**Kick-off: servo motor with pinion for a robot elbow drive**

A gearbox supplier sells complete elbow drives to builders of industrial robots. It needs a three-phase servo motor with holding brake, resolver and pinion, ready to bolt on. We plan 4,000 a year at a factory cost of at most 600 euros.

**Ratings.** 2.2 kW at the shaft, 4.5 N m continuous, 22 N m in short bursts, up to 5,000 rpm. The robot's amplifier gives 24 A at most from a DC link of up to 600 V. With power off, the brake must hold 12 N m. Its supply is 24 V, plus or minus 10%, and 20 W at most. The brake only holds; the controller stops the arm.

**Gearbox side.** Pilot 95 h7, 10 mm long, with its first 5 mm relieved to 94 mm; four M8 bolts on a 145 mm circle, driven from behind; a face groove for the gearbox's O-ring, 105 to 112 mm across and 2 mm deep. The pinion has 13 teeth, module 1.5, 20 degrees, profile shift 0.35, thinned by 0.1 mm. The teeth lie 29.5 to 57 mm ahead of the mounting face. The gearbox has its own oil seal.

**Room.** A pocket 145 mm square and 240 mm deep behind the mounting face, leads aside. Mass at most 15 kg, since the arm carries it.

**Surroundings.** Under the arm's cover, up to 45 °C, in any attitude, with no forced air. Insulation to IEC 60034-1. Bearings should last 20,000 h at continuous torque.

**Wiring.** The harness takes a six-way and a four-way nylon plug and a 9-pin D-sub. The controller reads a one-cycle resolver and a thermistor loop.

**Service.** The supplier's workshops must be able to change the brake without drawing the rotor.

**Our shop.** We build motors in small series. We can't grind or hone gear teeth after hardening, and tooling must suit 4,000 a year.

---

**What the tooth and the pocket ask**

The pitch radius is 1.5 × 13 / 2 = 9.75 mm. At 22 N m the tooth load is 22 / 0.00975 / cos 20° = 2,400 N, centred 43 mm ahead of the mounting face. That load sizes the shaft, the front bearing and the pinion's seat. The continuous load is about 490 N. The other hard limits are 240 mm of depth, 24 A, and a brake that comes off without the rotor.

**Filling the pocket's width**

The 145 mm bolt circle already calls for a wide flange, so I use a 130 mm frame and a 120 mm stator. The rotor is 64 mm across its magnets and 80.5 mm long. At 4.5 N m the shear in the air gap is 4.5 / (2π × 0.032² × 0.0805) = 8.7 kPa, which is modest for a motor without a fan.

A slimmer 100 mm stator, with its rotor scaled to 53 mm, needs 80.5 × (64/53.3)² = 116 mm of stack for the same shear. The motor then reaches 250 mm behind the face and misses the pocket.

Twelve teeth carry one coil each, around eight poles. I estimate 1.05 N m per ampere, so 24 A gives 25 N m before saturation, against 22 needed. At 5,000 rpm without load, the line voltage peaks at 1.05 / √3 × 524 × √2 = 450 V, below the 600 V link. The iron sees 333 Hz, so both cores are stamped from 0.35 mm electrical steel.

**Where the brake goes**

One option puts the brake behind the rear bearing, under its own cover. It is easy to reach, but it needs another casting, and it leaves the resolver over 60 mm beyond the last bearing with a 0.3 mm gap to keep.

I put the brake inside, between winding and rear bearing. The resolver then sits 17 mm from the bearing's centre. To meet the service demand, the brake must pass over a bearing that stays on the shaft. A 6203 is 40 mm outside; the disc's hexagon is 41.08 mm, the magnet's bore 42, the armature's 47 and the end plate's 52. Rear shield and brake come off as one unit.

**A pinion that can't be ground**

A shaft with its teeth cut in one piece would be 272 mm long. It would bend in hardening, and we couldn't correct the flanks. So the pinion is a separate piece, 65.5 mm long, in 16MnCr5. It is hobbed and case-hardened, and its shank is then ground true to the hardened teeth.

The shank is 16 mm across, 0.03 mm oversize, and pressed 33 mm into the shaft. At about 117 MPa and a friction of 0.1, its 30.5 mm of contact carries 0.1 × 117 × π/2 × 16² × 30.5 = 144 N m. At the loosest limits, 0.019 mm tight, that is about 90 N m, less what surface roughness takes. An M5 screw keeps it in.

**Catching the load at the mounting face**

The front bearing, a 6206, sits half inside the pilot, its centre level with the mounting face. The rear one is 187 mm behind. At peak the front bearing takes 2,400 × 230 / 187 = 2,950 N and the rear one 555 N. At continuous torque the front load is about 600 N, so with a rating of 19.5 kN its fatigue life is (19.5 / 0.6)³ million turns, over 100,000 h at 5,000 rpm.

The front bearing is a 6206-2RS1, with a rubbing rubber seal on each side. Plain shields leave a gap: if the gearbox's oil seal leaked, oil could creep through the motor to the brake's lining. At 5,000 rpm the lips rub at 524 × 0.02025 = 10.6 m/s; bearings of this type are rated to about 7,500 rpm. The rear bearing keeps its shields.

An aluminium seat would loosen on the bearing as it warms. A turned steel cup, shrunk 0.08 mm into the flange, holds nearly the whole width of the outer ring. The pilot is turned to 94.93 mm and grows toward the middle of h7 as the cup goes in. The rear bearing floats against a wave spring, since aluminium outgrows steel by 187 × 11.5e-6 × 60 = 0.13 mm over 60 K.

The shaft is 42CrMo4, turned from tempered bar and ground. Its hollow nose, 24 mm over 16, sees 2,400 × 31.75 / 1,089 = 70 MPa in bending. The pinion's 14.5 mm neck sees 2,400 × 15.75 / 293 = 129 MPa. Fatigue there and in the tooth roots is still to be worked out.

**A sawn housing between two castings**

A cast pot with its own flange saves a joint, but needs a deep core and a larger die. The cost aim decides for a 6063 extrusion, sawn to 148 mm and bored through in one chucking. Its hollowed corners let the M8 bolts in from behind; a 13 mm head clears the frame by 0.8 mm at the tightest, on the rear shield.

Flange and shield have pads, ribs and bosses that an extrusion can't give. They are A356, poured in steel dies without pressure, with draft throughout and 1.2 mm of stock on machined faces. Spigots centre them, and dowels in 4.2 mm holes only clock them.

The stator is shrunk in by 0.2 mm, which stays tight to about 165 °C. A tab on each sheet runs in a groove of the extrusion, so no pin is needed to clock the stack. The shrunk stator opens the housing's front mouth by 0.07 mm, so the front spigot is turned to 119.85 mm for a bore of 119.80 mm.

**Smooth torque from two rows of magnets**

Twelve slots and eight poles cog every 15 degrees. Two magnet rows set 7.5 degrees apart cancel most of it. The sheet's key lies 3.75 degrees off a pole, so turning half the stack over gives the second row from one die. At 5,000 rpm each 20 g magnet pulls with 0.02 × 0.03 × 524² = 165 N; adhesive and a glass band hold it. The band alone would see 18 MPa, of the hundreds it can bear. Brass rings at both ends are drilled for balance.

**A brake that must hold cold and release hot**

Six springs give about 120 N each. On two faces at a mean radius of 34.5 mm, with friction down at 0.28, they hold 2 × 0.28 × 720 × 0.0345 = 13.9 N m. At 0.35 it is 17.4 N m.

The coil has 900 turns and 38 ohms, so it draws 15 W and gives 570 ampere-turns cold. At 120 °C and 21.6 V about 365 remain, against an estimated 250 to pull in. That margin depends on the 0.15 mm gap, so spacers, armature and disc are held to 0.01, 0.01 and 0.02 mm.

**Getting the leads past the brake**

The coils end on a ring-shaped board. Three phase leads run in a glass-fibre sleeve at 54 mm radius, between the 102 mm brake and the 118 mm bore. They leave through a rubber wedge that a steel clamp drives home. One thermistor bead sits in a coil of each phase. Bearings, magnets, resolver, plugs and fasteners are bought.

**Assembly and service**

1. The varnished stator drops into the hot housing.
2. The pinion is pressed into the bare shaft, so no bearing takes that force.
3. The rotor's core and magnets go on and are balanced. Brake hub, rear bearing and the flange with its bearing follow.
4. The rotor enters the stator on a fixture.
5. The brake is gauged on the shield, and both slide over the rear bearing.
6. The resolver is set to zero. The crimped contacts click into their plugs last.

**Check against the brief**

- Continuous 4.5 N m and 2.2 kW at 45 °C: to be tested in a heat run.
- 22 N m within 24 A: 25 N m estimated before saturation; to be tested.
- 5,000 rpm from 600 V: 450 V peak estimated without load; what the winding adds at 22 N m is to be worked out, then tested.
- Holding 12 N m: met by calculation, 13.9 N m at low friction, if the springs are at most 13% weak; their limits must be set.
- Brake supply: met, 15 W at 24 V and 26.4² / 38 = 18 W at the upper limit. Release hot at 21.6 V: to be tested.
- Brake change with the rotor in place: met. The contacts must come out of their plugs, the shaft's end must be steadied while only the front bearing holds it, and the resolver must be zeroed again.
- Pocket: met, 130 mm square and 215 mm deep.
- Mass: met, 13 kg.
- Any attitude: the front bearing locates the rotor both ways; the released disc's drag with the shaft upright is to be tested.
- Pilot's h7: missed at the limits, since turning spreads it by 0.022 mm and the shrink by about 0.025, against 0.035. Closer limits are needed, then a test, by measuring it with the cup shrunk in.
- Bolts, groove, tooth data, plugs, resolver and thermistor loop: met as given. Noise of the unground teeth: to be tested.
- Bearing life: fatigue life met, over 100,000 h; grease life to be tested.
- IEC 60034-1: to be tested.
- 600 euros: not costed; parts, and tooling for 4,000 a year, must be priced before release. The sawn housing, the keyed stack and the unground teeth serve it.

Still open: the loosest stator fit stays tight only to about 115 °C, after which the tabs hold the torque, with 0.3 mm of play. The fit's limits must be narrowed.

A weak spot I accept: the front spigot doesn't fit an empty housing.

One I can't accept unproven: the front bearing's seals are made to hold grease in and keep dirt out, not to hold back standing oil. If the gearbox's oil seal leaks and oil gets past them to the brake's lining, the arm may drop with the power off. Before release they must be proven with oil standing against them and in the heat run, where their lips add heat of their own.

design.py (build123d, millimetres) builds the pieces and their assembly, and ends with product, the parts list, where each made piece names the folder of its shop programs. Its other words: bodies: what moves as one, the first standing still; joins: how the copies of a body hold; joints: a tree, each at 0 in the pose drawn; after: joints that move first; flexible: thin and springy; stops: copies that meet at the end of a range; springs: their two ends; cables: drawn only; order: each copy with the way it comes from, and how far; show: about six seconds of the product at work; stands: false if it is held, hung or bolted down; mounted: what a wall, door or bench holds; part_of: the larger machine; in_place: wound, tied or threaded where it sits; yearly: how many are made in a year; spec: the ratings, loads, sizes and flows of such a product; drives: what moves each axis; tolerances: datums, sizes and fits that matter, by piece. Part 1 of 2:

FILE: design.py
"""Robot joint servo motor, 2.2 kW, 130 frame, with 24 V holding brake, resolver and pinion."""
from math import acos, cos, degrees, hypot, pi, radians, sin, tan

from build123d import *


# Round pieces are built along their own Z. A name that ends in _X is a station along the shaft,
# from the mounting face toward the rear. Angles run from the far side (+y) over the top.
# An outline is a list of (diameter, z), with a third number where that corner is chamfered.

# ---- Frame
FRAME = 130
AXIS_Z = FRAME / 2
HOLLOW_AT = 42  # walls of the corner hollows, from the axis
HOLLOW_R = 14
EDGE_R = 3.5
DRAFT = 1
CORE_DRAFT = 3
STOCK = 1.2  # on cast faces that are machined
CAST_R = 1.5  # in the castings' inside corners
LEAD_IN = 0.5
TIE_AT = (36, 58)  # M6 screws that tie the end pieces to the housing
TIE_D, TIE_HOLE_D = 6, 6.6
TIE_THREAD_L = 19
NOTCH_W = 14
FRONT_TIES = [(-TIE_AT[0], TIE_AT[1]), (-TIE_AT[1], -TIE_AT[0]), (TIE_AT[0], -TIE_AT[1]), (TIE_AT[1], TIE_AT[0])]
REAR_TIES = [(a * TIE_AT[0], b * TIE_AT[1]) for a, b in ((1, 1), (-1, 1), (-1, -1), (1, -1))]
DOWEL_D, DOWEL_L, DOWEL_HOLE_L = 4, 10, 6  # clocks each end piece and the brake
FRONT_DOWEL, REAR_DOWEL = TIE_AT, TIE_AT[::-1]
SPIGOT_L = 3
SPIGOT_PLAY = 0.02  # the spigots centre the rotor in the stator
CLOCKING_HOLE_D = DOWEL_D + 0.2  # in each end piece, so that its dowel leaves the centring to the spigot
CAVITY_D = 113  # inside both end pieces
RIB_W = 4

# ---- Front flange: 130 servo frame, four M8 on a 145 circle, pilot 95 h7
FLANGE_T = 18
EAR_T = 13.5
CORNER_D, CORNER_R = 162, 5
MOUNT_PCD, MOUNT_D = 145, 9
SPOT_D, SPOT_DEPTH = 20, 1
PILOT_D, PILOT_L = 95, 10
PILOT_SWELL = 0.07  # turned so much under, since the shrunk retainer widens it into h7
PILOT_LEAD_D, PILOT_LEAD_L = 94, 5
SEAL_GROOVE_D, SEAL_GROOVE_W, SEAL_GROOVE_DEPTH = 108.5, 3.5, 2  # for the gearbox's O-ring
FRONT_NOTCH_DEPTH = 10
FLANGE_WEB_T = 6
FLANGE_HUB_D, FLANGE_HUB_X = 86, 13
FLANGE_RIBS = 8
FLANGE_SHOULDER_D = 55

# ---- Bearings: 6206-2RS1 in front, its seals still to be proven against the gearbox's oil; behind, a 6203 that passes through the brake
FRONT_BORE, FRONT_OD, FRONT_W = 30, 62, 16
FRONT_BEARING_X = -8
FRONT_LAND_D, FRONT_LIP_D = 52, 40.5  # the seals' lips rub on the inner ring
SEAL_RIM_D, SEAL_FROM, SEAL_T = 53, 0.6, 1  # each seal's rim, in a groove of the outer ring
REAR_BORE, REAR_OD, REAR_W = 17, 40, 12
REAR_LAND_D, REAR_BALL_D = 24.5, 6.75
REAR_BEARING_X = 181
K5 = 0.01  # oversize of the journals
H6 = 0.01  # oversize of the bearing bores
RETAINER_D, RETAINER_SHRINK = 76, 0.08  # steel cup that seats the whole width of the front bearing, tight to 100 C
RETAINER_NOSE_D, RETAINER_NOSE_L = 66, 3
RETAINER_LIP_D, RETAINER_LIP_T = 56, 2  # the 6206's abutment
RETAINER_X = FRONT_BEARING_X - RETAINER_LIP_T
RETAINER_NIP = 0.2  # it ends short of the flange's shoulder, so that its screws clamp the outer ring
RETAINER_L = RETAINER_LIP_T + FRONT_W - RETAINER_NIP
RETAINER_PCD, RETAINER_SCREWS, RETAINER_THREAD_L = 69, 4, 7  # screwed from inside
M3, M3_HOLE_D, M3_SPOT_D, M3_SPOT_DEPTH = 3, 3.4, 6.5, 0.5
SNAP_T, SNAP_W, SNAP_GAP = 1.5, 2.3, 3  # ring without lugs, before the inner ring
SNAP_GROOVE_D, SNAP_GROOVE_W = 28.6, 1.6  # DIN 471
WAVE_OD, WAVE_ID, WAVE_T, WAVES = 39, 33, 0.5, 3
WAVE_ROOM, WAVE_SQUEEZE = 2.5, 0.2

# ---- Housing
HOUSING_W, HOUSING_L = 129, 148
HOUSING_X = FLANGE_T
REAR_SEAT_D = 118  # bore behind the stator's shoulder
EXTRUDED_BORE = REAR_SEAT_D - 1.5
LABEL_L, LABEL_W, LABEL_R, LABEL_FROM = 32, 52, 2, 1.5
FILM_T = 0.2

# ---- Stator: 12 teeth, one coil of 30 turns on each, 1.05 N m an ampere
STATOR_D, STATOR_BORE = 120, 66
PEAK_AMPS, LINK_VOLTS = 24, 600
SHRINK = 0.2  # the housing's bore is so much under the stator, and stays tight to 165 C
MOUTH_SWELL = 0.07  # the shrunk stator widens the housing's front mouth by so much, and the front spigot is turned to suit
SHEET_T, SHEETS = 0.35, 230
STACK_L = SHEET_T * SHEETS
STACK_X = 31
STACK_END_X = STACK_X + STACK_L
FRONT_SPIGOT_L = STACK_X - FLANGE_T - 0.5
TEETH, FIRST_TOOTH = 12, 15
TOOTH_W, SHOE_AT, YOKE_AT, SLOT_MOUTH, SLOT_R = 9.5, 35, 51, 3, 0.4
HALF_PITCH = 180 / TEETH
TAB_W, TAB_H, TAB_ANGLE, TAB_PLAY, TAB_R = 4, 2, -30, 0.3, 0.5  # each sheet's key, in a groove of the extrusion
PAPER_T, PAPER_OUT, FLAP_TO = 0.25, 3, 48  # the slot liner stands out at both ends, and its flaps part the phases
LINER_T, LINER_PLAY, LINER_DRAFT = 1.3, PAPER_T + 0.05, 0.5
LINER_L = 8  # the insulator's skirts lap so far over the paper
CAP_T, CAP_R = 2, 1.5
OUTER_WALL_W, OUTER_WALL_H = 25.6, 11
INNER_WALL_W, INNER_WALL_H = 16, 8
COIL_FROM, COIL_TO = SHOE_AT + LINER_PLAY + LINER_T, YOKE_AT - LINER_PLAY - LINER_T
COIL_CORE_W = TOOTH_W + 2 * (LINER_PLAY + LINER_T)
COIL_GAP, COIL_END_H, COIL_R = 2.6, 9.5, 10  # the gap is the winding needle's lane
WIRE_D = 1.12
TAIL_AT = (47, 6)  # each coil's two ends, radially and to each side
BOARD_D, BOARD_BORE, BOARD_T = 115, 58, 1.6
BOARD_X = STACK_END_X + OUTER_WALL_H
TAIL_HOLE_D, LEAD_HOLE_D = 1.4, 2
PTC_D, PTC_L, PTC_AT, PTC_HOLE_D = 3, 4.5, 46.5, 3.5
PHASES, PTC_FLOOR = 3, 3.5  # the first coil of each phase has a bead wound into its end, so far from the stack

# ---- Rotor: 8 poles in two rows
CORE_D, CORE_BORE = 56, 32
CORE_PLAY = 0.08  # for the adhesive
POLES, ROW_SHIFT = 8, 7.5
ROW_L = STACK_L / 2
POLE_RIB_W, POLE_RIB_H = 1.2, 0.8
CORE_KEY_W, CORE_KEY_H = 6, 2
MAGNET_L, MAGNET_T, MAGNET_EDGE_T, MAGNET_ARC = 40, 4, 1.3, 42
BAND_T = 0.3
BALANCE_D, BALANCE_T = 60, 6
PRESS = 0.03
CORE_SEAT_D = CORE_BORE + PRESS
RING_SEAT_D = CORE_SEAT_D + 1  # the front ring passes the core's seat freely
BALANCE_SHRINK = 0.07  # shrunk on at 180 C; brass loses 0.03 of it in a hot rotor

# ---- Pinion: module 1.5, 20 degrees. The flanks are not honed after hardening: a thin case moves them little, the backlash
# allows for it, and the shank is ground true to the hardened teeth
MODULE, PINION_TEETH, SHIFT, PRESSURE_ANGLE, BACKLASH = 1.5, 13, 0.35, 20, 0.1
PINION_D = MODULE * (PINION_TEETH + 2 + 2 * SHIFT)
ROOT_D = PINION_D - 4.5 * MODULE
PINION_X, PINION_L, TIP_CHAMFER = -57, 27.5, 2.5
NECK_D, NECK_L = 14.5, 4
SHANK_OUT = 1
SHANK_D, SHANK_L = 16, 33  # one ground seat, pressed to the socket's floor; it carries 150 N m
PINION_SCREW_D, PINION_SCREW_L, PINION_HOLE_D = 5, 70, 5.5
PINION_CBORE_D, PINION_CBORE_L = 9, 5.5
NOSE_X = PINION_X + PINION_L + NECK_L + SHANK_OUT

# ---- Rear shield
SHIELD_X, SHIELD_T = HOUSING_X + HOUSING_L, 16
SHIELD_BACK_X = SHIELD_X + SHIELD_T
SHIELD_WALL_T = 4
REAR_NOTCH_DEPTH = 6
BOSS_D, BOSS_X = 56, 197  # round the rear bearing
NECK_BOSS_D, BOSS_END_X = 49.5, 202
LOBE_D = 8
SHIELD_SHOULDER_D = 32
PAD_D = 11  # under the brake
EARTH_AT, EARTH_BOSS_D, EARTH_BOSS_H = (42, -8), 9, 6
EARTH_D = 4

BRAKE_D, BRAKE_BORE, BRAKE_L = 102, REAR_OD + 2, 28
BRAKE_BACK_X, BRAKE_PILOT_D, BRAKE_SPIGOT_L = 175, 48, 3.5
POLE_X = BRAKE_BACK_X - BRAKE_L
WINDOW_ID, WINDOW_OD, WINDOW_DEPTH = 59, 78, 21  # groove for the coil
BRAKE_PCD, BRAKE_DOWEL_ANGLE = 89, 240
SPRINGS, FIRST_SPRING = 6, 30
SPRING_D, SPRING_WIRE, SPRING_COILS, SPRING_FREE = 8, 1.5, 10, 27.6
POCKET_D, POCKET_DEPTH = 8.5, 21
AIR_GAP = 0.15
HUB_AF, HUB_D, HUB_BORE, HUB_L = REAR_OD + 1, 45, 25, 16
HUB_GRIP_D, HUB_GRIP_L = 38, 5.5  # round end
HUB_PLAY, HUB_CORNER_R = 0.08, 3  # in the disc's milled hexagon: half a degree
HUB_X = 127.5
ARMATURE_D, ARMATURE_T = 100, 5.7
ARMATURE_BORE = HUB_D + 2  # passes over the hub's corners as the lining wears
DISC_D, DISC_T, LINING_ID, DISC_RELIEF = 80, 7, 58, 0.5
PLATE_T, PLATE_BORE = 3.8, 52
ARMATURE_X = POLE_X - AIR_GAP - ARMATURE_T
DISC_X = ARMATURE_X - DISC_T
PLATE_X = DISC_X - PLATE_T
SPACER_D, SPACER_BORE, SPACER_L, GUIDE_PLAY = 7, 4.2, POLE_X - DISC_X, 0.5
GUIDE_ANGLES, MOUNT_ANGLES = (0, 120, 240), (60, 180, 300)
GUIDE_SCREW_D, GUIDE_HOLE_D, GUIDE_SINK_D, GUIDE_THREAD_L = 4, 4.5, 9, 11
BRAKE_SCREW_D, BRAKE_HOLE_D, BRAKE_THREAD_L = 5, 5.5, 12
BOBBIN_T, BOBBIN_L, BOBBIN_PLAY = 1.6, WINDOW_DEPTH - 0.5, 0.2
BRAKE_LEAD_AT, BRAKE_LEAD_ANGLE, BRAKE_LEAD_HOLE_D = 36, 30, 5
KEY_W, KEY_H, KEY_L, KEYSEAT_DEPTH, KEYWAY_DEPTH = 8, 7, 12, 4, 3.3  # DIN 6885
CLIP_T, CLIP_GROOVE_D, CLIP_GROOVE_W = 1.2, 23.9, 1.3  # DIN 471

# ---- Resolver: size 18
RESOLVER_D, RESOLVER_L, RESOLVER_X = 44.45, 17.5, 197.5
RESOLVER_GROOVE_D, RESOLVER_GROOVE_W = 41, 2
RESOLVER_ROTOR_D, RESOLVER_BORE, RESOLVER_ROTOR_L, RESOLVER_GAP = 28, 12.7, 11.5, 0.3
RESOLVER_ROTOR_X = RESOLVER_X + 1
CLEAT_AT, CLEAT_W, CLEAT_NOSE, CLEAT_T = 26, 7.5, 5, 1.5
CLEAT_SCREW_D, CLEAT_HOLE_D, CLEAT_THREAD_L = 3, 3.4, 6
HEEL_D, HEEL_H = 56.5, 0.3  # each cleat bridges from this step to the resolver's groove, so that its nose always presses
RESOLVER_LEAD_X = 210

# ---- Shaft
COLLAR_D, COLLAR_L = 27, 5
NOSE_D, JOURNAL_X = 24, -11.5
JOURNAL_D = FRONT_BORE  # the pinion's shank then widens it by 0.014, to m5
SHOULDER_D = 38
WAIST_D, WAIST_X, TAIL_D = 22, 149, 15  # before and behind the rear bearing
NUT_D, NUT_PITCH, SHAFT_END_X = 10, 1, 215
RELIEF_W, RELIEF_DEPTH = 2, 0.3  # at each ground shoulder
SHAFT_THREAD_L = 45  # from the nose
CENTRE_L = 2.6  # 60 degree centre hole in the rear end

# ---- Leads and plugs
LEAD_R = 54  # circle on which the leads pass the brake
POWER_D, SIGNAL_D, RESOLVER_CABLE_D = 3, 1.3, 5
FIRST_WAY, WAY_STEP = 74, 8  # the thermistors' pair, then the three phases
WAY_ANGLES = [FIRST_WAY + WAY_STEP * k for k in range(PHASES + 1)]
PHASE_ANGLES = WAY_ANGLES[1:]
CLAMP_ANGLES = (WAY_ANGLES[0] - WAY_STEP, WAY_ANGLES[-1] + WAY_STEP)
SLEEVE_T = 0.4
GROMMET_W, GROMMET_L, GROMMET_SQUEEZE = 6.4, 6.5, 0.1  # its slot passes the crimped contacts
GROMMET_PROUD = 0.5  # the clamp drives it so far into its taper, which closes it on the leads
LEAD_GRIP = 0.9  # the grommet's holes against their leads, as strain relief
CLAMP_W, CLAMP_T, CLAMP_WAY_D = 10, 3, 5
EYELET_HOLE_D, EYELET_D, EYELET_BARB_D, EYELET_BORE, EYELET_LIP_T = 7, 10, 8.2, 2 * SIGNAL_D, 1.5  # round grommet
PLUG_PITCH, PLUG_L, PLUG_WALL, PLUG_RIB_W = 6.35, 30, 0.9, 3.8
CONTACT_D, CONTACT_L = 3.4, 12
DSUB_L, DSUB_W, DSUB_HOLES = 30.8, 12.5, 25  # DE-9
DSUB_SHELL_L, DSUB_SHELL_W, DSUB_SHELL_H, DSUB_PITCH, DSUB_ROWS = 17.8, 9.2, 6, 2.77, 2.84
TAG_L, TAG_W, TAG_R, TAG_SKEW, TAG_CURL_R, TAG_WRAP_L = 28, 24, 10, -15, 40, 12


def polar(r, angle):
    return (r * cos(radians(angle)), r * sin(radians(angle)))


def turn(point, angle):
    c, s = polar(1, angle)
    return (point[0] * c - point[1] * s, point[0] * s + point[1] * c)


def chamfered(outline):
    """The outline with each chamfered corner replaced by its two ends."""
    points = []
    for k, (d, z, *size) in enumerate(outline):
        if not size:
            points.append((d, z))
            continue
        for other in (outline[k - 1], outline[(k + 1) % len(outline)]):
            part = size[0] / hypot((other[0] - d) / 2, other[1] - z)
            points.append((d + (other[0] - d) * part, z + (other[1] - z) * part))
    return points


def half_section(outline):
    with BuildSketch(Plane.XZ) as section:
        Polygon(*[(d / 2, z) for d, z in chamfered(outline)], align=None)
    return section.sketch


def cast_section(outline):
    """As half_section, but the third number is the corner's radius."""
    with BuildSketch(Plane.XZ) as section:
        Polygon(*[(d / 2, z) for d, z, *_ in outline], align=None)
        for d, z, radius in [corner for corner in outline if len(corner) == 3]:
            fillet(section.vertices().sort_by_distance((d / 2, z))[0], radius)
    return section.sketch


def widen(depth, draft=DRAFT):
    """What a drafted diameter gains over that depth."""
    return 2 * depth * tan(radians(draft))


def cast_spigot(d, face, length):
    """A spigot as cast on the face at that z, with stock, draft and a fillet at its root."""
    end, root = d + 2 * STOCK, d + 2 * STOCK + widen(abs(length), 2)
    foot, within = root + 2 * CAST_R + 1, face - length / 4
    return cast_section([(0, face + length), (end, face + length), (root, face, CAST_R), (foot, face), (foot, within), (0, within)])


def ring_outline(bore, outside, length, edge=LEAD_IN):
    return [(bore, 0, edge), (outside, 0, edge), (outside, length, edge), (bore, length, edge)]


def frame_outline(width):
    """The square of the frame, with its corners hollowed for the mounting bolts."""
    inset = (FRAME - width) / 2
    middle = HOLLOW_AT - inset + FRAME / 2
    with BuildSketch() as frame:
        Rectangle(width, width)
        with GridLocations(2 * middle, 2 * middle, 2, 2):
            RectangleRounded(FRAME, FRAME, HOLLOW_R + inset, mode=Mode.SUBTRACT)
        fillet([v for v in frame.vertices() if max(abs(v.X), abs(v.Y)) > width / 2 - 0.01], EDGE_R - inset)
    return frame.sketch


def lead_slot(width, angles=WAY_ANGLES):
    """A curved slot on the circle of the stator's leads."""
    with BuildSketch() as slot:
        SlotArc(Edge.make_circle(LEAD_R, start_angle=angles[0], end_angle=angles[-1]), width)
    return slot.sketch


# ---------------------------------------------------------------- frame

FRONT_SEAT_D = STATOR_D - SHRINK
FRONT_SPIGOT_D = FRONT_SEAT_D + MOUTH_SWELL - SPIGOT_PLAY
FLANGE_PILOT = [(PILOT_LEAD_D - 2 * LEAD_IN, -PILOT_L), (PILOT_LEAD_D, -PILOT_L + LEAD_IN), (PILOT_LEAD_D, PILOT_LEAD_L - PILOT_L),
                (PILOT_D - PILOT_SWELL, PILOT_LEAD_L - PILOT_L + LEAD_IN), (PILOT_D - PILOT_SWELL, 0)]
CUP_SEAT_D, CUP_FLOOR_X = RETAINER_D - RETAINER_SHRINK, FRONT_BEARING_X + FRONT_W
FLANGE_SEAT = [(CUP_SEAT_D + 2 * LEAD_IN, -PILOT_L), (CUP_SEAT_D, LEAD_IN - PILOT_L), (CUP_SEAT_D, CUP_FLOOR_X), (FLANGE_SHOULDER_D, CUP_FLOOR_X)]
RETAINER_HOLES = [polar(RETAINER_PCD / 2, 360 / RETAINER_SCREWS * k) for k in range(RETAINER_SCREWS)]
SPIGOT_END_X = FLANGE_T + FRONT_SPIGOT_L
FLANGE_SPIGOT = [(FRONT_SPIGOT_D - 2 * LEAD_IN, SPIGOT_END_X), (FRONT_SPIGOT_D, SPIGOT_END_X - LEAD_IN), (FRONT_SPIGOT_D, FLANGE_T)]


def flange_cores():
    """What the front half of the die forms behind the parting: the screw notches and the retainer's bore."""
    with BuildPart() as cores:
        with BuildSketch(Plane.XY.offset(FRONT_NOTCH_DEPTH)):
            with PolarLocations(0, 4):
                with Locations((-TIE_AT[0], TIE_AT[1] + NOTCH_W / 2)):
                    SlotCenterToCenter(NOTCH_W, NOTCH_W - 0.5, rotation=90)
        extrude(amount=-FRONT_NOTCH_DEPTH - STOCK, taper=-2)
        mouth, hole, seat = RETAINER_D - 2 * STOCK, FLANGE_SHOULDER_D - 2 * STOCK, CUP_FLOOR_X - STOCK
        revolve(cast_section([(0, -PILOT_L - STOCK), (mouth, -PILOT_L - STOCK), (mouth - widen(PILOT_L + CUP_FLOOR_X, 2), seat, CAST_R), (hole, seat),
                              (hole - widen(FLANGE_HUB_X - seat, CORE_DRAFT), FLANGE_HUB_X), (0, FLANGE_HUB_X)]), Axis.Z)
    return cores.part


def flange_casting():
    back = SPIGOT_END_X + STOCK
    with BuildPart() as casting:
        with BuildSketch(Plane.XY.offset(-STOCK)) as ears:
            Rectangle(FRAME, FRAME)
            Circle(CORNER_D / 2, mode=Mode.INTERSECT)
            fillet(ears.vertices(), CORNER_R)
        extrude(amount=EAR_T + STOCK, taper=DRAFT)
        extrude(Pos(0, 0, -STOCK) * frame_outline(FRAME), FLANGE_T + 2 * STOCK, taper=DRAFT)
        revolve(cast_spigot(PILOT_D, -STOCK, -PILOT_L), Axis.Z)
        revolve(cast_spigot(STATOR_D, FLANGE_T + STOCK, FRONT_SPIGOT_L), Axis.Z)
        # room for the winding's end, round the bearing's hub
        revolve(cast_section([(0, FLANGE_HUB_X), (FLANGE_HUB_D, FLANGE_HUB_X, CAST_R), (FLANGE_HUB_D + widen(FLANGE_HUB_X - FLANGE_WEB_T, 5), FLANGE_WEB_T, 2 * CAST_R),
                              (CAVITY_D, FLANGE_WEB_T, 2 * CAST_R), (CAVITY_D + widen(back - FLANGE_WEB_T, 2), back), (0, back)]), Axis.Z, mode=Mode.SUBTRACT)
        with BuildSketch(Plane.XY.offset(FLANGE_WEB_T)):
            with PolarLocations((FLANGE_HUB_D + CAVITY_D) / 4, FLANGE_RIBS):
                Rectangle((CAVITY_D - FLANGE_HUB_D) / 2 + 3, RIB_W)
        extrude(amount=FLANGE_HUB_X - FLANGE_WEB_T - 1.8, taper=CORE_DRAFT)
        add(flange_cores(), mode=Mode.SUBTRACT)
    return casting.part


def make_front_flange():
    with BuildPart() as flange:
        add(flange_casting())
        # pilot, mounting face and the retainer's seat
        revolve(half_section([(0, -2 * PILOT_L), (2 * FRAME, -2 * PILOT_L), (2 * FRAME, 0), *FLANGE_PILOT[::-1], *FLANGE_SEAT, (FLANGE_SHOULDER_D, FLANGE_T), (0, FLANGE_T)]),
                Axis.Z, mode=Mode.SUBTRACT)
        # spigot and the face against the housing
        revolve(half_section([(0, SPIGOT_END_X), *FLANGE_SPIGOT, (2 * FRAME, FLANGE_T), (2 * FRAME, 2 * FLANGE_T), (0, 2 * FLANGE_T)]), Axis.Z, mode=Mode.SUBTRACT)
        with BuildSketch():
            Circle((SEAL_GROOVE_D + SEAL_GROOVE_W) / 2)
            Circle((SEAL_GROOVE_D - SEAL_GROOVE_W) / 2, mode=Mode.SUBTRACT)
        extrude(amount=SEAL_GROOVE_DEPTH, mode=Mode.SUBTRACT)
        with Locations((0, 0, FLANGE_T)):
            with PolarLocations(MOUNT_PCD / 2, 4, 45):
                CounterBoreHole(MOUNT_D / 2, SPOT_D / 2, FLANGE_T - EAR_T + SPOT_DEPTH)
            with Locations(*FRONT_TIES):
                Hole(TIE_HOLE_D / 2)
            with Locations(FRONT_DOWEL):
                Hole(CLOCKING_HOLE_D / 2, DOWEL_HOLE_L)
        with Locations(*[(*at, FLANGE_HUB_X) for at in RETAINER_HOLES]):
            CounterBoreHole(M3_HOLE_D / 2, M3_SPOT_D / 2, M3_SPOT_DEPTH)
    return flange.part


SHOULDER_Z = STACK_END_X - HOUSING_X
HOUSING_BORE = [(FRONT_SEAT_D + 2, 0), (FRONT_SEAT_D, 1), (FRONT_SEAT_D, SHOULDER_Z), (REAR_SEAT_D, SHOULDER_Z),
                (REAR_SEAT_D, HOUSING_L - 1), (REAR_SEAT_D + 2, HOUSING_L)]


def housing_profile():
    """The extrusion, with stock in its bore and the groove that guides the stator in."""
    with BuildSketch() as profile:
        add(frame_outline(HOUSING_W))
        Circle(EXTRUDED_BORE / 2, mode=Mode.SUBTRACT)
        with PolarLocations(STATOR_D / 2 - TAB_H, 1, TAB_ANGLE):
            RectangleRounded(2 * (2 * TAB_H + TAB_PLAY), TAB_W + TAB_PLAY, TAB_R, mode=Mode.SUBTRACT)
    return profile.sketch


def make_housing():
    with BuildPart() as housing:
        extrude(housing_profile(), HOUSING_L)
        revolve(half_section([(0, 0), *HOUSING_BORE, (0, HOUSING_L)]), Axis.Z, mode=Mode.SUBTRACT)
        for level, way, ties, dowel in ((0, 1, FRONT_TIES, FRONT_DOWEL), (HOUSING_L, -1, REAR_TIES, REAR_DOWEL)):
            with BuildSketch(Plane.XY.offset(level)):
                with Locations(*ties):
                    Circle(TIE_D / 2)
            extrude(amount=way * TIE_THREAD_L, mode=Mode.SUBTRACT)
            with BuildSketch(Plane.XY.offset(level)):
                with Locations(dowel):
                    Circle((DOWEL_D - 0.02) / 2)
            extrude(amount=way * DOWEL_HOLE_L, mode=Mode.SUBTRACT)
    return housing.part


# The shield's own z starts at its face against the housing.
REAR_SPIGOT_D = REAR_SEAT_D - SPIGOT_PLAY
PAD_Z, WALL_Z, BOSS_Z, BOSS_END_Z = BRAKE_BACK_X - SHIELD_X, SHIELD_T - SHIELD_WALL_T, BOSS_X - SHIELD_X, BOSS_END_X - SHIELD_X
WAVE_SEAT_Z = REAR_BEARING_X + REAR_W + WAVE_ROOM - SHIELD_X
RESOLVER_SEAT_Z = RESOLVER_X - SHIELD_X
SHIELD_SPIGOT = [(REAR_SPIGOT_D - 2 * LEAD_IN, -SPIGOT_L), (REAR_SPIGOT_D, LEAD_IN - SPIGOT_L), (REAR_SPIGOT_D, 0)]
BRAKE_SEAT_Z = PAD_Z + BRAKE_SPIGOT_L + 0.5
FLOAT_SEAT_D, RESOLVER_SEAT_D = REAR_OD + H6, RESOLVER_D + 0.03
SHIELD_SEAT = [(BRAKE_PILOT_D + 2 * H6 + 2 * LEAD_IN, PAD_Z), (BRAKE_PILOT_D + 2 * H6, PAD_Z + LEAD_IN), (BRAKE_PILOT_D + 2 * H6, BRAKE_SEAT_Z),
               (FLOAT_SEAT_D + 2, BRAKE_SEAT_Z), (FLOAT_SEAT_D, BRAKE_SEAT_Z + 1), (FLOAT_SEAT_D, WAVE_SEAT_Z), (SHIELD_SHOULDER_D, WAVE_SEAT_Z)]
RESOLVER_SEAT = [(HEEL_D, BOSS_END_Z), (HEEL_D, BOSS_END_Z - HEEL_H), (RESOLVER_SEAT_D + 2 * LEAD_IN, BOSS_END_Z - HEEL_H),
                 (RESOLVER_SEAT_D, BOSS_END_Z - HEEL_H - LEAD_IN), (RESOLVER_SEAT_D, RESOLVER_SEAT_Z), (SHIELD_SHOULDER_D, RESOLVER_SEAT_Z)]
BRAKE_MOUNTS = [polar(BRAKE_PCD / 2, a) for a in MOUNT_ANGLES]
BRAKE_DOWEL = polar(BRAKE_PCD / 2, BRAKE_DOWEL_ANGLE)
CLAMP_SCREWS = [polar(LEAD_R, a) for a in CLAMP_ANGLES]
WAYS = [polar(LEAD_R, a) for a in WAY_ANGLES]
CLEATS = [polar(CLEAT_AT, a) for a in MOUNT_ANGLES]
BRAKE_LEAD = polar(BRAKE_LEAD_AT, BRAKE_LEAD_ANGLE)


def shield_room():
    """What the inner half of the die forms: the room for the brake, round hub, pads and ribs, and the bearing's bore."""
    front, pad = -SPIGOT_L - STOCK, PAD_Z - STOCK
    with BuildPart() as room:
        bore, hole, seat = REAR_OD - 2 * STOCK, SHIELD_SHOULDER_D - 2 * STOCK, WAVE_SEAT_Z - STOCK
        revolve(cast_section([(0, front), (CAVITY_D + widen(WALL_Z - front, 2), front), (CAVITY_D, WALL_Z, CAST_R), (BOSS_D + widen(WALL_Z - pad, 5), WALL_Z, CAST_R), (BOSS_D, pad),
                              (bore, pad), (bore - widen(seat - pad, 2), seat, CAST_R), (hole, seat), (hole - widen(3, CORE_DRAFT), RESOLVER_SEAT_Z + STOCK),
                              (0, RESOLVER_SEAT_Z + STOCK)]), Axis.Z)
        with BuildSketch(Plane.XY.offset(WALL_Z)):
            with Locations(*BRAKE_MOUNTS, BRAKE_DOWEL):
                Circle(PAD_D / 2)
        extrude(amount=pad - WALL_Z, taper=5, mode=Mode.SUBTRACT)
        # the wall is thicker for the grommet and the clamp's screws
        extrude(Pos(0, 0, WALL_Z) * lead_slot(PAD_D + 2, CLAMP_ANGLES), SHIELD_WALL_T - GROMMET_L, taper=5, mode=Mode.SUBTRACT)
        with BuildSketch(Plane.XY.offset(WALL_Z)):
            with PolarLocations((BOSS_D + CAVITY_D) / 4, 6):
                Rectangle((CAVITY_D - BOSS_D) / 2 + 3, RIB_W)
        extrude(amount=PAD_Z + STOCK - WALL_Z, taper=5, mode=Mode.SUBTRACT)
    return room.part


def shield_casting():
    front, end = -SPIGOT_L - STOCK, BOSS_END_Z + STOCK
    with BuildPart() as casting:
        extrude(Pos(0, 0, -STOCK) * frame_outline(FRAME), SHIELD_T + STOCK, taper=DRAFT)
        # spigot, and the boss for bearing and resolver
        revolve(cast_spigot(REAR_SEAT_D, -STOCK, -SPIGOT_L), Axis.Z)
        revolve(cast_section([(0, WALL_Z), (BRAKE_PCD, WALL_Z), (BRAKE_PCD, SHIELD_T), (BOSS_D + widen(BOSS_Z - SHIELD_T, 2), SHIELD_T, CAST_R), (BOSS_D, BOSS_Z, CAST_R),
                              (NECK_BOSS_D + widen(end - BOSS_Z, 2), BOSS_Z, CAST_R), (NECK_BOSS_D, end), (0, end)]), Axis.Z)
        with BuildSketch(Plane.XY.offset(end)):
            with PolarLocations(CLEAT_AT - LOBE_D / 4, 3, MOUNT_ANGLES[0]):
                SlotCenterToCenter(LOBE_D / 2, LOBE_D)
        extrude(amount=SHIELD_T - end, taper=-2)
        with BuildSketch(Plane.XY.offset(SHIELD_T)):
            with Locations(EARTH_AT):
                Circle(EARTH_BOSS_D / 2 + 0.3)
        extrude(amount=EARTH_BOSS_H, taper=CORE_DRAFT)
        # notches for the screw heads, open to the top or bottom and to the corner
        with BuildSketch(Plane.XY.offset(SHIELD_T - REAR_NOTCH_DEPTH)):
            with GridLocations(2 * (TIE_AT[0] + NOTCH_W / 2), 2 * (TIE_AT[1] + NOTCH_W / 2), 2, 2):
                RectangleRounded(2 * NOTCH_W - 1.5, 2 * NOTCH_W - 1.5, NOTCH_W / 2 - 0.75)
        extrude(amount=REAR_NOTCH_DEPTH, taper=-CORE_DRAFT, mode=Mode.SUBTRACT)
        add(shield_room(), mode=Mode.SUBTRACT)
        mouth, floor = RESOLVER_D - 2 * STOCK, RESOLVER_SEAT_Z + STOCK
        revolve(cast_section([(0, floor), (mouth - widen(end - floor, CORE_DRAFT), floor, CAST_R), (mouth, end), (0, end)]), Axis.Z, mode=Mode.SUBTRACT)
        extrude(Pos(0, 0, SHIELD_T) * lead_slot(GROMMET_W), -GROMMET_L, taper=CORE_DRAFT, mode=Mode.SUBTRACT)
    return casting.part


def make_rear_shield():
    with BuildPart() as shield:
        add(shield_casting())
        # spigot, brake seat, bearing seat and resolver seat
        revolve(half_section([(0, -SHIELD_T), (2 * FRAME, -SHIELD_T), (2 * FRAME, 0), *SHIELD_SPIGOT[::-1], (BRAKE_D + 2, -SPIGOT_L), (BRAKE_D + 2, PAD_Z),
                              *SHIELD_SEAT, *RESOLVER_SEAT[::-1], (FRAME, BOSS_END_Z), (FRAME, 2 * BOSS_END_Z), (0, 2 * BOSS_END_Z)]), Axis.Z, mode=Mode.SUBTRACT)
        with Locations((0, 0, SHIELD_T)):
            with Locations(*REAR_TIES):
                Hole(TIE_HOLE_D / 2)
            with Locations(*BRAKE_MOUNTS):
                Hole(BRAKE_HOLE_D / 2)
            with Locations(BRAKE_LEAD):
                Hole(EYELET_HOLE_D / 2)
            with Locations(BRAKE_DOWEL):
                Hole((DOWEL_D + 0.03) / 2)
            with Locations(*CLAMP_SCREWS):
                Hole(M3 / 2, GROMMET_L)
        with Locations(*[(*at, BOSS_END_Z) for at in CLEATS]):
            Hole(CLEAT_SCREW_D / 2, CLEAT_THREAD_L)
        with Locations((*EARTH_AT, SHIELD_T + EARTH_BOSS_H)):
            Hole(EARTH_D / 2, SHIELD_WALL_T + EARTH_BOSS_H)
        with BuildSketch():
            with Locations(REAR_DOWEL):
                Circle(CLOCKING_HOLE_D / 2)
        extrude(amount=DOWEL_HOLE_L, mode=Mode.SUBTRACT)
    return shield.part


# The cup's bore closes by 0.03 as it is shrunk in.
RETAINER_BORE = [(FRONT_OD + 2 * H6 + 2 * LEAD_IN, RETAINER_L), (FRONT_OD + 2 * H6, RETAINER_L - LEAD_IN), (FRONT_OD + 2 * H6, RETAINER_LIP_T), (RETAINER_LIP_D, RETAINER_LIP_T)]
RETAINER_MOUTH = [(RETAINER_LIP_D, 2 * LEAD_IN), (RETAINER_LIP_D + 4 * LEAD_IN, 0)]
RETAINER_NOSE = [(RETAINER_NOSE_D - 2 * LEAD_IN, 0), (RETAINER_NOSE_D, LEAD_IN), (RETAINER_NOSE_D, RETAINER_NOSE_L), (RETAINER_D, RETAINER_NOSE_L)]


def make_bearing_retainer():
    """z starts at the pilot's face."""
    with BuildPart() as retainer:
        revolve(half_section([*RETAINER_NOSE, (RETAINER_D, RETAINER_L, LEAD_IN), *RETAINER_BORE, *RETAINER_MOUTH]), Axis.Z)
        with Locations(*[(*at, RETAINER_L) for at in RETAINER_HOLES]):
            Hole(M3 / 2, RETAINER_THREAD_L)
    return retainer.part


def make_snap_ring():
    with BuildPart() as ring:
        with BuildSketch():
            Circle(SNAP_GROOVE_D / 2 + SNAP_W)
            Circle(SNAP_GROOVE_D / 2, mode=Mode.SUBTRACT)
            Rectangle(FRONT_BORE, SNAP_GAP, align=(Align.MIN, Align.CENTER), mode=Mode.SUBTRACT)
        extrude(amount=SNAP_T)
    return ring.part


def make_front_bearing_outer_ring():
    """Outer ring of the 6206-2RS1, with a groove at each end for its seal; balls and cage are not drawn, but weighed with it."""
    land, w, far = FRONT_LAND_D, FRONT_W, SEAL_FROM + SEAL_T
    groove = [(land, 0), (land, SEAL_FROM), (SEAL_RIM_D, SEAL_FROM), (SEAL_RIM_D, far), (land, far)]
    with BuildPart() as ring:
        revolve(half_section([*groove[::-1], (FRONT_OD, 0, 1), (FRONT_OD, w, 1), *[(d, w - z) for d, z in groove]]), Axis.Z)
    return ring.part


def make_front_bearing_inner_ring():
    with BuildPart() as ring:
        revolve(half_section(ring_outline(FRONT_BORE, FRONT_LIP_D, FRONT_W)), Axis.Z)
    return ring.part


def make_front_bearing_seal():
    """Its rim is clipped into the outer ring; z starts at the bearing's face."""
    near, far, root = SEAL_FROM, SEAL_FROM + SEAL_T, FRONT_LIP_D + 2.5
    with BuildPart() as seal:
        revolve(half_section([(FRONT_LIP_D, near + 0.3), (root, near), (SEAL_RIM_D, near), (SEAL_RIM_D, far), (root, far), (FRONT_LIP_D, far - 0.3)]), Axis.Z)
    return seal.part


def rear_ball_track(play):
    with BuildSketch(Plane.XZ) as track:
        with Locations(((REAR_BORE + REAR_OD) / 4, REAR_W / 2)):
            Circle((REAR_BALL_D + play) / 2)
    return track.sketch


def make_rear_bearing_outer_ring():
    with BuildPart() as ring:
        revolve(half_section([(REAR_LAND_D + 0.1, 0), (REAR_OD, 0, 0.6), (REAR_OD, REAR_W, 0.6), (REAR_LAND_D + 0.1, REAR_W)]), Axis.Z)
        revolve(rear_ball_track(0), Axis.Z)
    return ring.part


def make_rear_bearing_inner_ring():
    with BuildPart() as ring:
        revolve(half_section([(REAR_BORE, 0, 0.6), (REAR_LAND_D, 0), (REAR_LAND_D, REAR_W), (REAR_BORE, REAR_W, 0.6)]), Axis.Z)
        revolve(rear_ball_track(0.1), Axis.Z, mode=Mode.SUBTRACT)
    return ring.part


def make_wave_spring():
    steps, rise = 12 * WAVES, WAVE_ROOM + WAVE_SQUEEZE - WAVE_T
    sections = []
    for k in range(steps + 1):
        angle = 360 * k / steps
        middle = (*polar((WAVE_OD + WAVE_ID) / 4, angle), WAVE_T / 2 + rise * (1 - cos(radians(WAVES * angle))) / 2)
        sections.append(Plane(middle, x_dir=(*polar(1, angle), 0), z_dir=(*polar(1, angle - 90), 0)) * Rectangle((WAVE_OD - WAVE_ID) / 2, WAVE_T))
    with BuildPart() as spring:
        loft(sections[:steps // 2 + 1])
        loft(sections[steps // 2:])
    return spring.part


def make_label():
    with BuildPart() as label:
        with BuildSketch():
            RectangleRounded(LABEL_L, LABEL_W, LABEL_R)
        extrude(amount=FILM_T)
    return label.part


# ---------------------------------------------------------------- stator

def slot_corners():
    """One slot, between the teeth at -HALF_PITCH and +HALF_PITCH, from the bore round to the bore."""
    def mouth(u):
        return (u, u * tan(radians(HALF_PITCH)) - SLOT_MOUTH / 2 / cos(radians(HALF_PITCH)))
    side = [turn(p, -HALF_PITCH) for p in (mouth(STATOR_BORE / 2 - 3), mouth(SHOE_AT), (SHOE_AT, TOOTH_W / 2), (YOKE_AT, TOOTH_W / 2))]
    return [*side, (YOKE_AT / cos(radians(HALF_PITCH)), 0), *[(x, -y) for x, y in side[::-1]]]


def make_stator_lamination():
    with BuildSketch() as slot:
        Polygon(*slot_corners(), align=None)
        fillet([v for v in slot.vertices() if abs(v.Y) > SLOT_MOUTH], SLOT_R)
    with BuildPart() as sheet:
        with BuildSketch():
            Circle(STATOR_D / 2)
            Circle(STATOR_BORE / 2, mode=Mode.SUBTRACT)
            with PolarLocations(0, TEETH, HALF_PITCH):
                add(slot.sketch, mode=Mode.SUBTRACT)
            with PolarLocations(STATOR_D / 2, 1, TAB_ANGLE - FIRST_TOOTH):
                RectangleRounded(2 * TAB_H, TAB_W, TAB_R)
        extrude(amount=SHEET_T)
    return sheet.part


def make_slot_liner():
    """Lines a whole slot; after winding, its two flaps are folded over the coils. X is the slot's middle, and the stack begins at z = 0."""
    def side(inset):
        lane = [(u, u * tan(radians(HALF_PITCH)) - COIL_GAP / 2 + PAPER_T - inset) for u in (FLAP_TO, SHOE_AT + inset)]
        flank = [(u, TOOTH_W / 2 + inset) for u in (SHOE_AT + inset, YOKE_AT - inset)]
        return [*[turn(p, -HALF_PITCH) for p in lane + flank], ((YOKE_AT - inset) / cos(radians(HALF_PITCH)), 0)]

    with BuildPart() as liner:
        with BuildSketch(Plane.XY.offset(-PAPER_OUT)) as half:
            Polygon(*side(0), *side(PAPER_T)[::-1], align=None)
            fillet([half.vertices().sort_by_distance(corner)[0] for corner in side(0)[2:4]], SLOT_R)
            mirror(about=Plane.XZ)
        extrude(amount=STACK_L + 2 * PAPER_OUT, dir=(0, 0, 1))
        # notches where the insulators cross the teeth's ends
        for level, way in ((0, -1), (STACK_L, 1)):
            with BuildSketch(Plane.XY.offset(level)):
                with PolarLocations((SHOE_AT + YOKE_AT) / 2, 2, -HALF_PITCH, 4 * HALF_PITCH):
                    Rectangle(YOKE_AT - SHOE_AT + 1, TOOTH_W + 2 * (PAPER_T + SLOT_R))
            extrude(amount=way * PAPER_OUT, mode=Mode.SUBTRACT)
    return liner.part


def make_tooth_insulator():
    """Covers one end of a tooth, and laps over the slot liners on both its flanks. X is radial; the stack's end is at z = 0."""
    inner, outer, flank = SHOE_AT + LINER_PLAY, YOKE_AT - LINER_PLAY, TOOTH_W / 2 + LINER_PLAY
    with BuildPart() as insulator:
        with BuildSketch():
            with BuildLine():
                Polyline((inner, flank), (outer, flank), (outer, OUTER_WALL_W / 2), (COIL_TO, OUTER_WALL_W / 2), (COIL_TO, COIL_CORE_W / 2),
                         (COIL_FROM, COIL_CORE_W / 2), (COIL_FROM, INNER_WALL_W / 2), (inner, INNER_WALL_W / 2), close=True)
            liner = make_face()
            fillet(liner.vertices().group_by(Axis.Y)[0], SLOT_R)
            mirror(about=Plane.XZ)
        extrude(amount=-LINER_L, taper=LINER_DRAFT)
        with BuildSketch(Plane.YZ.offset(COIL_FROM - LINER_T / 2)) as cap:
            Rectangle(COIL_CORE_W, CAP_T, align=(Align.CENTER, Align.MIN))
            fillet(cap.vertices().group_by(Axis.Y)[-1], CAP_R)
        extrude(amount=COIL_TO - COIL_FROM + LINER_T)
        for at, width, height in ((inner, INNER_WALL_W, INNER_WALL_H), (COIL_TO, OUTER_WALL_W, OUTER_WALL_H)):
            with BuildSketch():
                with Locations((at + LINER_T / 2, 0)):
                    Rectangle(LINER_T, width)
            extrude(amount=height, taper=LINER_DRAFT)
    return insulator.part


def make_stator_coil():
    """The winding of one tooth with its two ends. X is radial; the stack's middle is at z = 0."""
    width = 2 * COIL_TO * tan(radians(HALF_PITCH)) - COIL_GAP
    with BuildPart() as coil:
        with BuildSketch(Plane.YZ.offset(COIL_TO)):
            RectangleRounded(width, STACK_L + 2 * COIL_END_H, COIL_R)
        extrude(amount=COIL_FROM - COIL_TO, taper=HALF_PITCH)
        with BuildSketch(Plane.YZ):
            RectangleRounded(COIL_CORE_W, STACK_L + 2 * CAP_T, CAP_R)
            # between the insulators the wire lies on the slot liner
            with PolarLocations(TOOTH_W / 2 + PAPER_T, 2):
                Trapezoid(STACK_L - 2 * LINER_L, COIL_CORE_W / 2 - TOOTH_W / 2 - PAPER_T, 12, rotation=90, align=(Align.CENTER, Align.MAX), mode=Mode.SUBTRACT)
        extrude(amount=YOKE_AT, mode=Mode.SUBTRACT)
        with BuildSketch(Plane.XY.offset(STACK_L / 2 + COIL_END_H / 2)):
            with Locations(TAIL_AT, (TAIL_AT[0], -TAIL_AT[1])):
                Circle(WIRE_D / 2)
        extrude(amount=OUTER_WALL_H - COIL_END_H / 2 + BOARD_T + 1.2)
    return coil.part


def make_sensed_coil():
    """The same winding, with a thermistor's bead between the turns of its rear end."""
    with BuildPart() as coil:
        add(make_stator_coil())
        with Locations((PTC_AT, 0, STACK_L / 2 + COIL_END_H)):
            Hole(PTC_D / 2 + 0.02, COIL_END_H - PTC_FLOOR)
    return coil.part


TOOTH_ANGLES = [FIRST_TOOTH + 2 * HALF_PITCH * k for k in range(TEETH)]
COIL_TAILS = [[turn((TAIL_AT[0], side * TAIL_AT[1]), a) for side in (-1, 1)] for a in TOOTH_ANGLES]
PHASE_PADS = WAYS[1:]
BEADS = [polar(PTC_AT, a) for a in TOOTH_ANGLES[:PHASES]]


def make_connection_board():
    with BuildPart() as board:
        with BuildSketch():
            Circle(BOARD_D / 2)
            Circle(BOARD_BORE / 2, mode=Mode.SUBTRACT)
            with Locations(*[tail for pair in COIL_TAILS for tail in pair]):
                Circle(TAIL_HOLE_D / 2, mode=Mode.SUBTRACT)
            with Locations(*PHASE_PADS):
                Circle(LEAD_HOLE_D / 2, mode=Mode.SUBTRACT)
            with Locations(*BEADS):
                Circle(PTC_HOLE_D / 2, mode=Mode.SUBTRACT)
        extrude(amount=BOARD_T)
    return board.part


PTC_X = STACK_END_X + PTC_FLOOR
SLEEVE_X = BOARD_X + BOARD_T


def make_thermistor():
    with BuildPart() as bead:
        Cylinder(PTC_D / 2, PTC_L, align=(Align.CENTER, Align.CENTER, Align.MIN))
        fillet(bead.edges().sort_by(Axis.Z)[-1], 0.5)
    return bead.part


def make_lead_sleeve():
    """Flattened round the three phase leads and stiffened by the varnish, it takes them from the board past the brake."""
    bore = POWER_D + 0.1
    with BuildPart() as sleeve:
        with BuildSketch():
            add(lead_slot(bore + 2 * SLEEVE_T, PHASE_ANGLES))
            add(lead_slot(bore, PHASE_ANGLES), mode=Mode.SUBTRACT)
        extrude(amount=SHIELD_BACK_X - GROMMET_L - 1 - SLEEVE_X)
    return sleeve.part


# ---------------------------------------------------------------- rotor

def shoulder(small, large, z, way):
    """A ground shoulder with its relief groove; way is 1 if the seat lies toward the rear."""
    groove = small - 2 * RELIEF_DEPTH
    return [(large, z, LEAD_IN), (groove, z), (groove, z + way * RELIEF_W), (small, z + way * RELIEF_W)][::way]


BALANCE_X = STACK_X - BALANCE_T
THREAD_X = RESOLVER_ROTOR_X + RESOLVER_ROTOR_L - 1.5
SNAP_GROOVE_X = FRONT_BEARING_X - SNAP_GROOVE_W
CORE_RELIEF_X = STACK_X - CLIP_GROOVE_W
SOCKET_X = NOSE_X + SHANK_L
SHAFT_NOSE = [(COLLAR_D, NOSE_X, 0.8), (COLLAR_D, NOSE_X + COLLAR_L, LEAD_IN), (NOSE_D, NOSE_X + COLLAR_L), (NOSE_D, JOURNAL_X), (JOURNAL_D, JOURNAL_X, LEAD_IN),
              (JOURNAL_D, SNAP_GROOVE_X), (SNAP_GROOVE_D, SNAP_GROOVE_X), (SNAP_GROOVE_D, FRONT_BEARING_X), (JOURNAL_D, FRONT_BEARING_X),
              *shoulder(JOURNAL_D, SHOULDER_D, FRONT_BEARING_X + FRONT_W, -1)]

SHAFT_TAIL = [(SHOULDER_D, BALANCE_X, LEAD_IN), (RING_SEAT_D, BALANCE_X), (RING_SEAT_D, CORE_RELIEF_X, 0.4), (CORE_SEAT_D - 2 * RELIEF_DEPTH, CORE_RELIEF_X),
              (CORE_SEAT_D - 2 * RELIEF_DEPTH, STACK_X), (CORE_SEAT_D, STACK_X), (CORE_SEAT_D, HUB_X, LEAD_IN), (HUB_BORE + K5, HUB_X),
              (HUB_BORE + K5, HUB_X + HUB_L), (CLIP_GROOVE_D, HUB_X + HUB_L), (CLIP_GROOVE_D, HUB_X + HUB_L + CLIP_GROOVE_W), (HUB_BORE - 0.1, HUB_X + HUB_L + CLIP_GROOVE_W),
              (HUB_BORE - 0.1, WAIST_X), (WAIST_D, WAIST_X + 4), *shoulder(REAR_BORE + K5, WAIST_D, REAR_BEARING_X, 1),
              (REAR_BORE + K5, REAR_BEARING_X + REAR_W + 1, LEAD_IN), (TAIL_D, REAR_BEARING_X + REAR_W + 1),
              (TAIL_D, RESOLVER_ROTOR_X, 0.3), (RESOLVER_BORE - 0.02, RESOLVER_ROTOR_X), (RESOLVER_BORE - 0.02, THREAD_X - 1.5, 0.3),
              (NUT_D - 1.5, THREAD_X - 1.5), (NUT_D - 1.5, THREAD_X), (NUT_D, THREAD_X), (NUT_D, SHAFT_END_X, 0.6)]
SHAFT_SOCKET = [(PINION_SCREW_D, NOSE_X + SHAFT_THREAD_L), (PINION_SCREW_D, SOCKET_X), (SHANK_D + 2 * RELIEF_DEPTH, SOCKET_X),
                (SHANK_D + 2 * RELIEF_DEPTH, SOCKET_X - RELIEF_W), (SHANK_D, SOCKET_X - RELIEF_W), (SHANK_D, NOSE_X, LEAD_IN)]
KEY_X = HUB_X + HUB_L / 2
CORE_KEYWAY_X = STACK_X - CORE_KEY_W / 2


def make_shaft():
    """z is the station along the motor."""
    with BuildPart() as shaft:
        revolve(half_section([*SHAFT_NOSE, *SHAFT_TAIL, (2 * CENTRE_L * tan(radians(30)), SHAFT_END_X), (0, SHAFT_END_X - CENTRE_L),
                              (0, NOSE_X + SHAFT_THREAD_L), *SHAFT_SOCKET]), Axis.Z)
        # keyway for the rotor sheets, open toward the rear
        with BuildSketch(Plane.YZ.offset(CORE_BORE / 2 - CORE_KEY_H - 0.2)):
            with Locations((0, (CORE_KEYWAY_X + HUB_X) / 2)):
                SlotCenterToCenter(HUB_X - CORE_KEYWAY_X, CORE_KEY_W, rotation=90)
        extrude(amount=CORE_BORE, mode=Mode.SUBTRACT)
        # keyseat for the brake hub
        with BuildSketch(Plane.YZ.offset(HUB_BORE / 2 - KEYSEAT_DEPTH)):
            with Locations((0, KEY_X)):
                SlotOverall(KEY_L, KEY_W, rotation=90)
        extrude(amount=HUB_BORE, mode=Mode.SUBTRACT)
    return shaft.part


NECK_Z = PINION_L + NECK_L / 2
PINION_END_Z = SOCKET_X - PINION_X
PINION_OUTSIDE = [(PINION_D - 2 * TIP_CHAMFER, 0), (PINION_D, TIP_CHAMFER * tan(radians(35))), (PINION_D, PINION_L, LEAD_IN), (NECK_D + NECK_L, PINION_L),
                  (SHANK_D + PRESS, NECK_Z), (SHANK_D + PRESS, PINION_END_Z - RELIEF_W), (SHANK_D - 1, PINION_END_Z)]


def tooth_gap():
    """One gap between two involute teeth, centred on the X axis."""
    angle = radians(PRESSURE_ANGLE)
    pitch_r = MODULE * PINION_TEETH / 2
    base_r = pitch_r * cos(angle)
    thick = MODULE * (pi / 2 + 2 * SHIFT * tan(angle)) - BACKLASH

    def flank(r):
        roll = acos(base_r / r)
        return polar(r, degrees(thick / 2 / pitch_r + tan(angle) - angle - tan(roll) + roll) - 180 / PINION_TEETH)

    points = [flank(base_r + (PINION_D / 2 + 0.4 - base_r) * (k / 6) ** 1.5) for k in range(7)]
    foot = Vector(points[0])
    with BuildSketch() as gap:
        with BuildLine():
            Spline(*points)
            Spline(*[(x, -y) for x, y in points])
            ThreePointArc(foot, (ROOT_D / 2, 0), (foot.X, -foot.Y))
            Line(points[-1], (points[-1][0], -points[-1][1]))
        make_face()
    return gap.sketch


def make_pinion():
    """z starts at the tip."""
    with BuildPart() as pinion:
        revolve(half_section([*PINION_OUTSIDE, (PINION_HOLE_D, PINION_END_Z), (PINION_HOLE_D, PINION_CBORE_L), (PINION_CBORE_D, PINION_CBORE_L), (PINION_CBORE_D, 0)]), Axis.Z)
        with BuildSketch(Plane.XZ):
            with Locations(((NECK_D + NECK_L) / 2, NECK_Z)):
                Circle(NECK_L / 2)
        revolve(axis=Axis.Z, mode=Mode.SUBTRACT)
        with BuildSketch():
            with PolarLocations(0, PINION_TEETH, 180 / PINION_TEETH):
                add(tooth_gap())
        extrude(amount=NECK_Z, mode=Mode.SUBTRACT)
    return pinion.part


def make_rotor_lamination():
    """The key lies half the rows' shift off a pole, so that a stack turned over gives the second row."""
    with BuildPart() as sheet:
        with BuildSketch():
            Circle(CORE_D / 2)
            with PolarLocations(CORE_D / 2, POLES, 180 / POLES + ROW_SHIFT / 2):
                Rectangle(2 * POLE_RIB_H, POLE_RIB_W)
            Circle((CORE_BORE + CORE_PLAY) / 2, mode=Mode.SUBTRACT)
            with Locations((CORE_BORE / 2, 0)):
                Rectangle(2 * CORE_KEY_H, CORE_KEY_W - 0.1)
        extrude(amount=SHEET_T)
    return sheet.part


def make_magnet():
    """A crowned segment about the rotor's axis."""
    seat, half = CORE_D / 2 + 0.02, MAGNET_ARC / 2
    with BuildPart() as magnet:
        with BuildSketch():
            with BuildLine():
                ThreePointArc(polar(seat, -half), (seat, 0), polar(seat, half))
                Line(polar(seat, half), polar(seat + MAGNET_EDGE_T, half))
                ThreePointArc(polar(seat + MAGNET_EDGE_T, half), (CORE_D / 2 + MAGNET_T, 0), polar(seat + MAGNET_EDGE_T, -half))
                Line(polar(seat + MAGNET_EDGE_T, -half), polar(seat, -half))
            make_face()
        extrude(amount=MAGNET_L)
    return magnet.part


def make_magnet_band():
    with BuildPart() as band:
        with BuildSketch():
            Circle(CORE_D / 2 + MAGNET_T + BAND_T)
            Circle(CORE_D / 2 + MAGNET_T, mode=Mode.SUBTRACT)
        extrude(amount=STACK_L)
    return band.part


def balance_ring(seat):
    with BuildPart() as ring:
        revolve(half_section(ring_outline(seat - BALANCE_SHRINK, BALANCE_D, BALANCE_T)), Axis.Z)
    return ring.part


def make_balance_ring():
    return balance_ring(CORE_SEAT_D)


def make_front_balance_ring():
    return balance_ring(RING_SEAT_D)


# ---------------------------------------------------------------- brake

BRAKE_SPIGOT_D = BRAKE_PILOT_D - 0.02
BRAKE_OUTSIDE = [(BRAKE_D, 0, LEAD_IN), (BRAKE_D, BRAKE_L, LEAD_IN), (BRAKE_SPIGOT_D, BRAKE_L), (BRAKE_SPIGOT_D, BRAKE_L + BRAKE_SPIGOT_L, LEAD_IN)]
GUIDES = [polar(BRAKE_PCD / 2, a) for a in GUIDE_ANGLES]
POCKETS = [polar(BRAKE_PCD / 2, FIRST_SPRING + 360 / SPRINGS * k) for k in range(SPRINGS)]
SPRING_L = POCKET_DEPTH + AIR_GAP


def make_brake_body():
    """z starts at the pole faces."""
    with BuildPart() as body:
        revolve(half_section([*BRAKE_OUTSIDE, (BRAKE_BORE, BRAKE_L + BRAKE_SPIGOT_L, LEAD_IN), (BRAKE_BORE, 0, LEAD_IN)]), Axis.Z)
        with BuildSketch():
            Circle(WINDOW_OD / 2)
            Circle(WINDOW_ID / 2, mode=Mode.SUBTRACT)
        extrude(amount=WINDOW_DEPTH, mode=Mode.SUBTRACT)
        for places, d, depth in ((POCKETS, POCKET_D, POCKET_DEPTH), (GUIDES, GUIDE_SCREW_D, GUIDE_THREAD_L), ([BRAKE_LEAD], BRAKE_LEAD_HOLE_D, BRAKE_L)):
            with BuildSketch():
                with Locations(*places):
                    Circle(d / 2)
            extrude(amount=depth, mode=Mode.SUBTRACT)
        with Locations(*[(*at, BRAKE_L) for at in BRAKE_MOUNTS]):
            Hole(BRAKE_SCREW_D / 2, BRAKE_THREAD_L)
        with Locations((*BRAKE_DOWEL, BRAKE_L)):
            Hole((DOWEL_D - 0.02) / 2, DOWEL_HOLE_L)
    return body.part


BOBBIN_ID, BOBBIN_OD = WINDOW_ID + BOBBIN_PLAY, WINDOW_OD - 2 * BOBBIN_PLAY
BARREL_D = BOBBIN_ID + 2.8
BOBBIN_BORE = [(BOBBIN_ID + widen(BOBBIN_L, 0.6), 0), (BOBBIN_ID, BOBBIN_L)]


def make_brake_bobbin():
    """The winding room opens to both sides along X, for the mould; the rear flange has a notch for the coil's leads."""
    reach = BOBBIN_OD / 2 + 1
    rise = reach * tan(radians(DRAFT))
    with BuildPart() as bobbin:
        with BuildSketch():
            Circle(BOBBIN_OD / 2)
        extrude(amount=BOBBIN_L)
        with BuildSketch(Plane.XZ):
            Polygon((0, BOBBIN_T), (reach, BOBBIN_T - rise), (reach, BOBBIN_L - BOBBIN_T + rise), (0, BOBBIN_L - BOBBIN_T), align=None)
            mirror(about=Plane.YZ)
        extrude(amount=reach, both=True, mode=Mode.SUBTRACT)
        with BuildSketch():
            Circle(BARREL_D / 2)
        extrude(amount=BOBBIN_L)
        revolve(half_section([(0, 0), *BOBBIN_BORE, (0, BOBBIN_L)]), Axis.Z, mode=Mode.SUBTRACT)
        with BuildSketch(Plane.XY.offset(BOBBIN_L)):
            with Locations((BRAKE_LEAD_AT, 0)):
                Trapezoid(BRAKE_LEAD_HOLE_D + 0.5, BOBBIN_OD - 2 * BRAKE_LEAD_AT, 90 - CORE_DRAFT, rotation=90)
        extrude(amount=-2 * BOBBIN_T, mode=Mode.SUBTRACT)
    return bobbin.part


def make_brake_coil():
    """900 turns of 0.335 mm wire, 38 ohms."""
    with BuildPart() as coil:
        revolve(half_section([(BARREL_D, BOBBIN_T), (BOBBIN_OD - 0.6, BOBBIN_T), (BOBBIN_OD - 0.6, BOBBIN_L - BOBBIN_T), (BARREL_D, BOBBIN_L - BOBBIN_T)]), Axis.Z)
    return coil.part
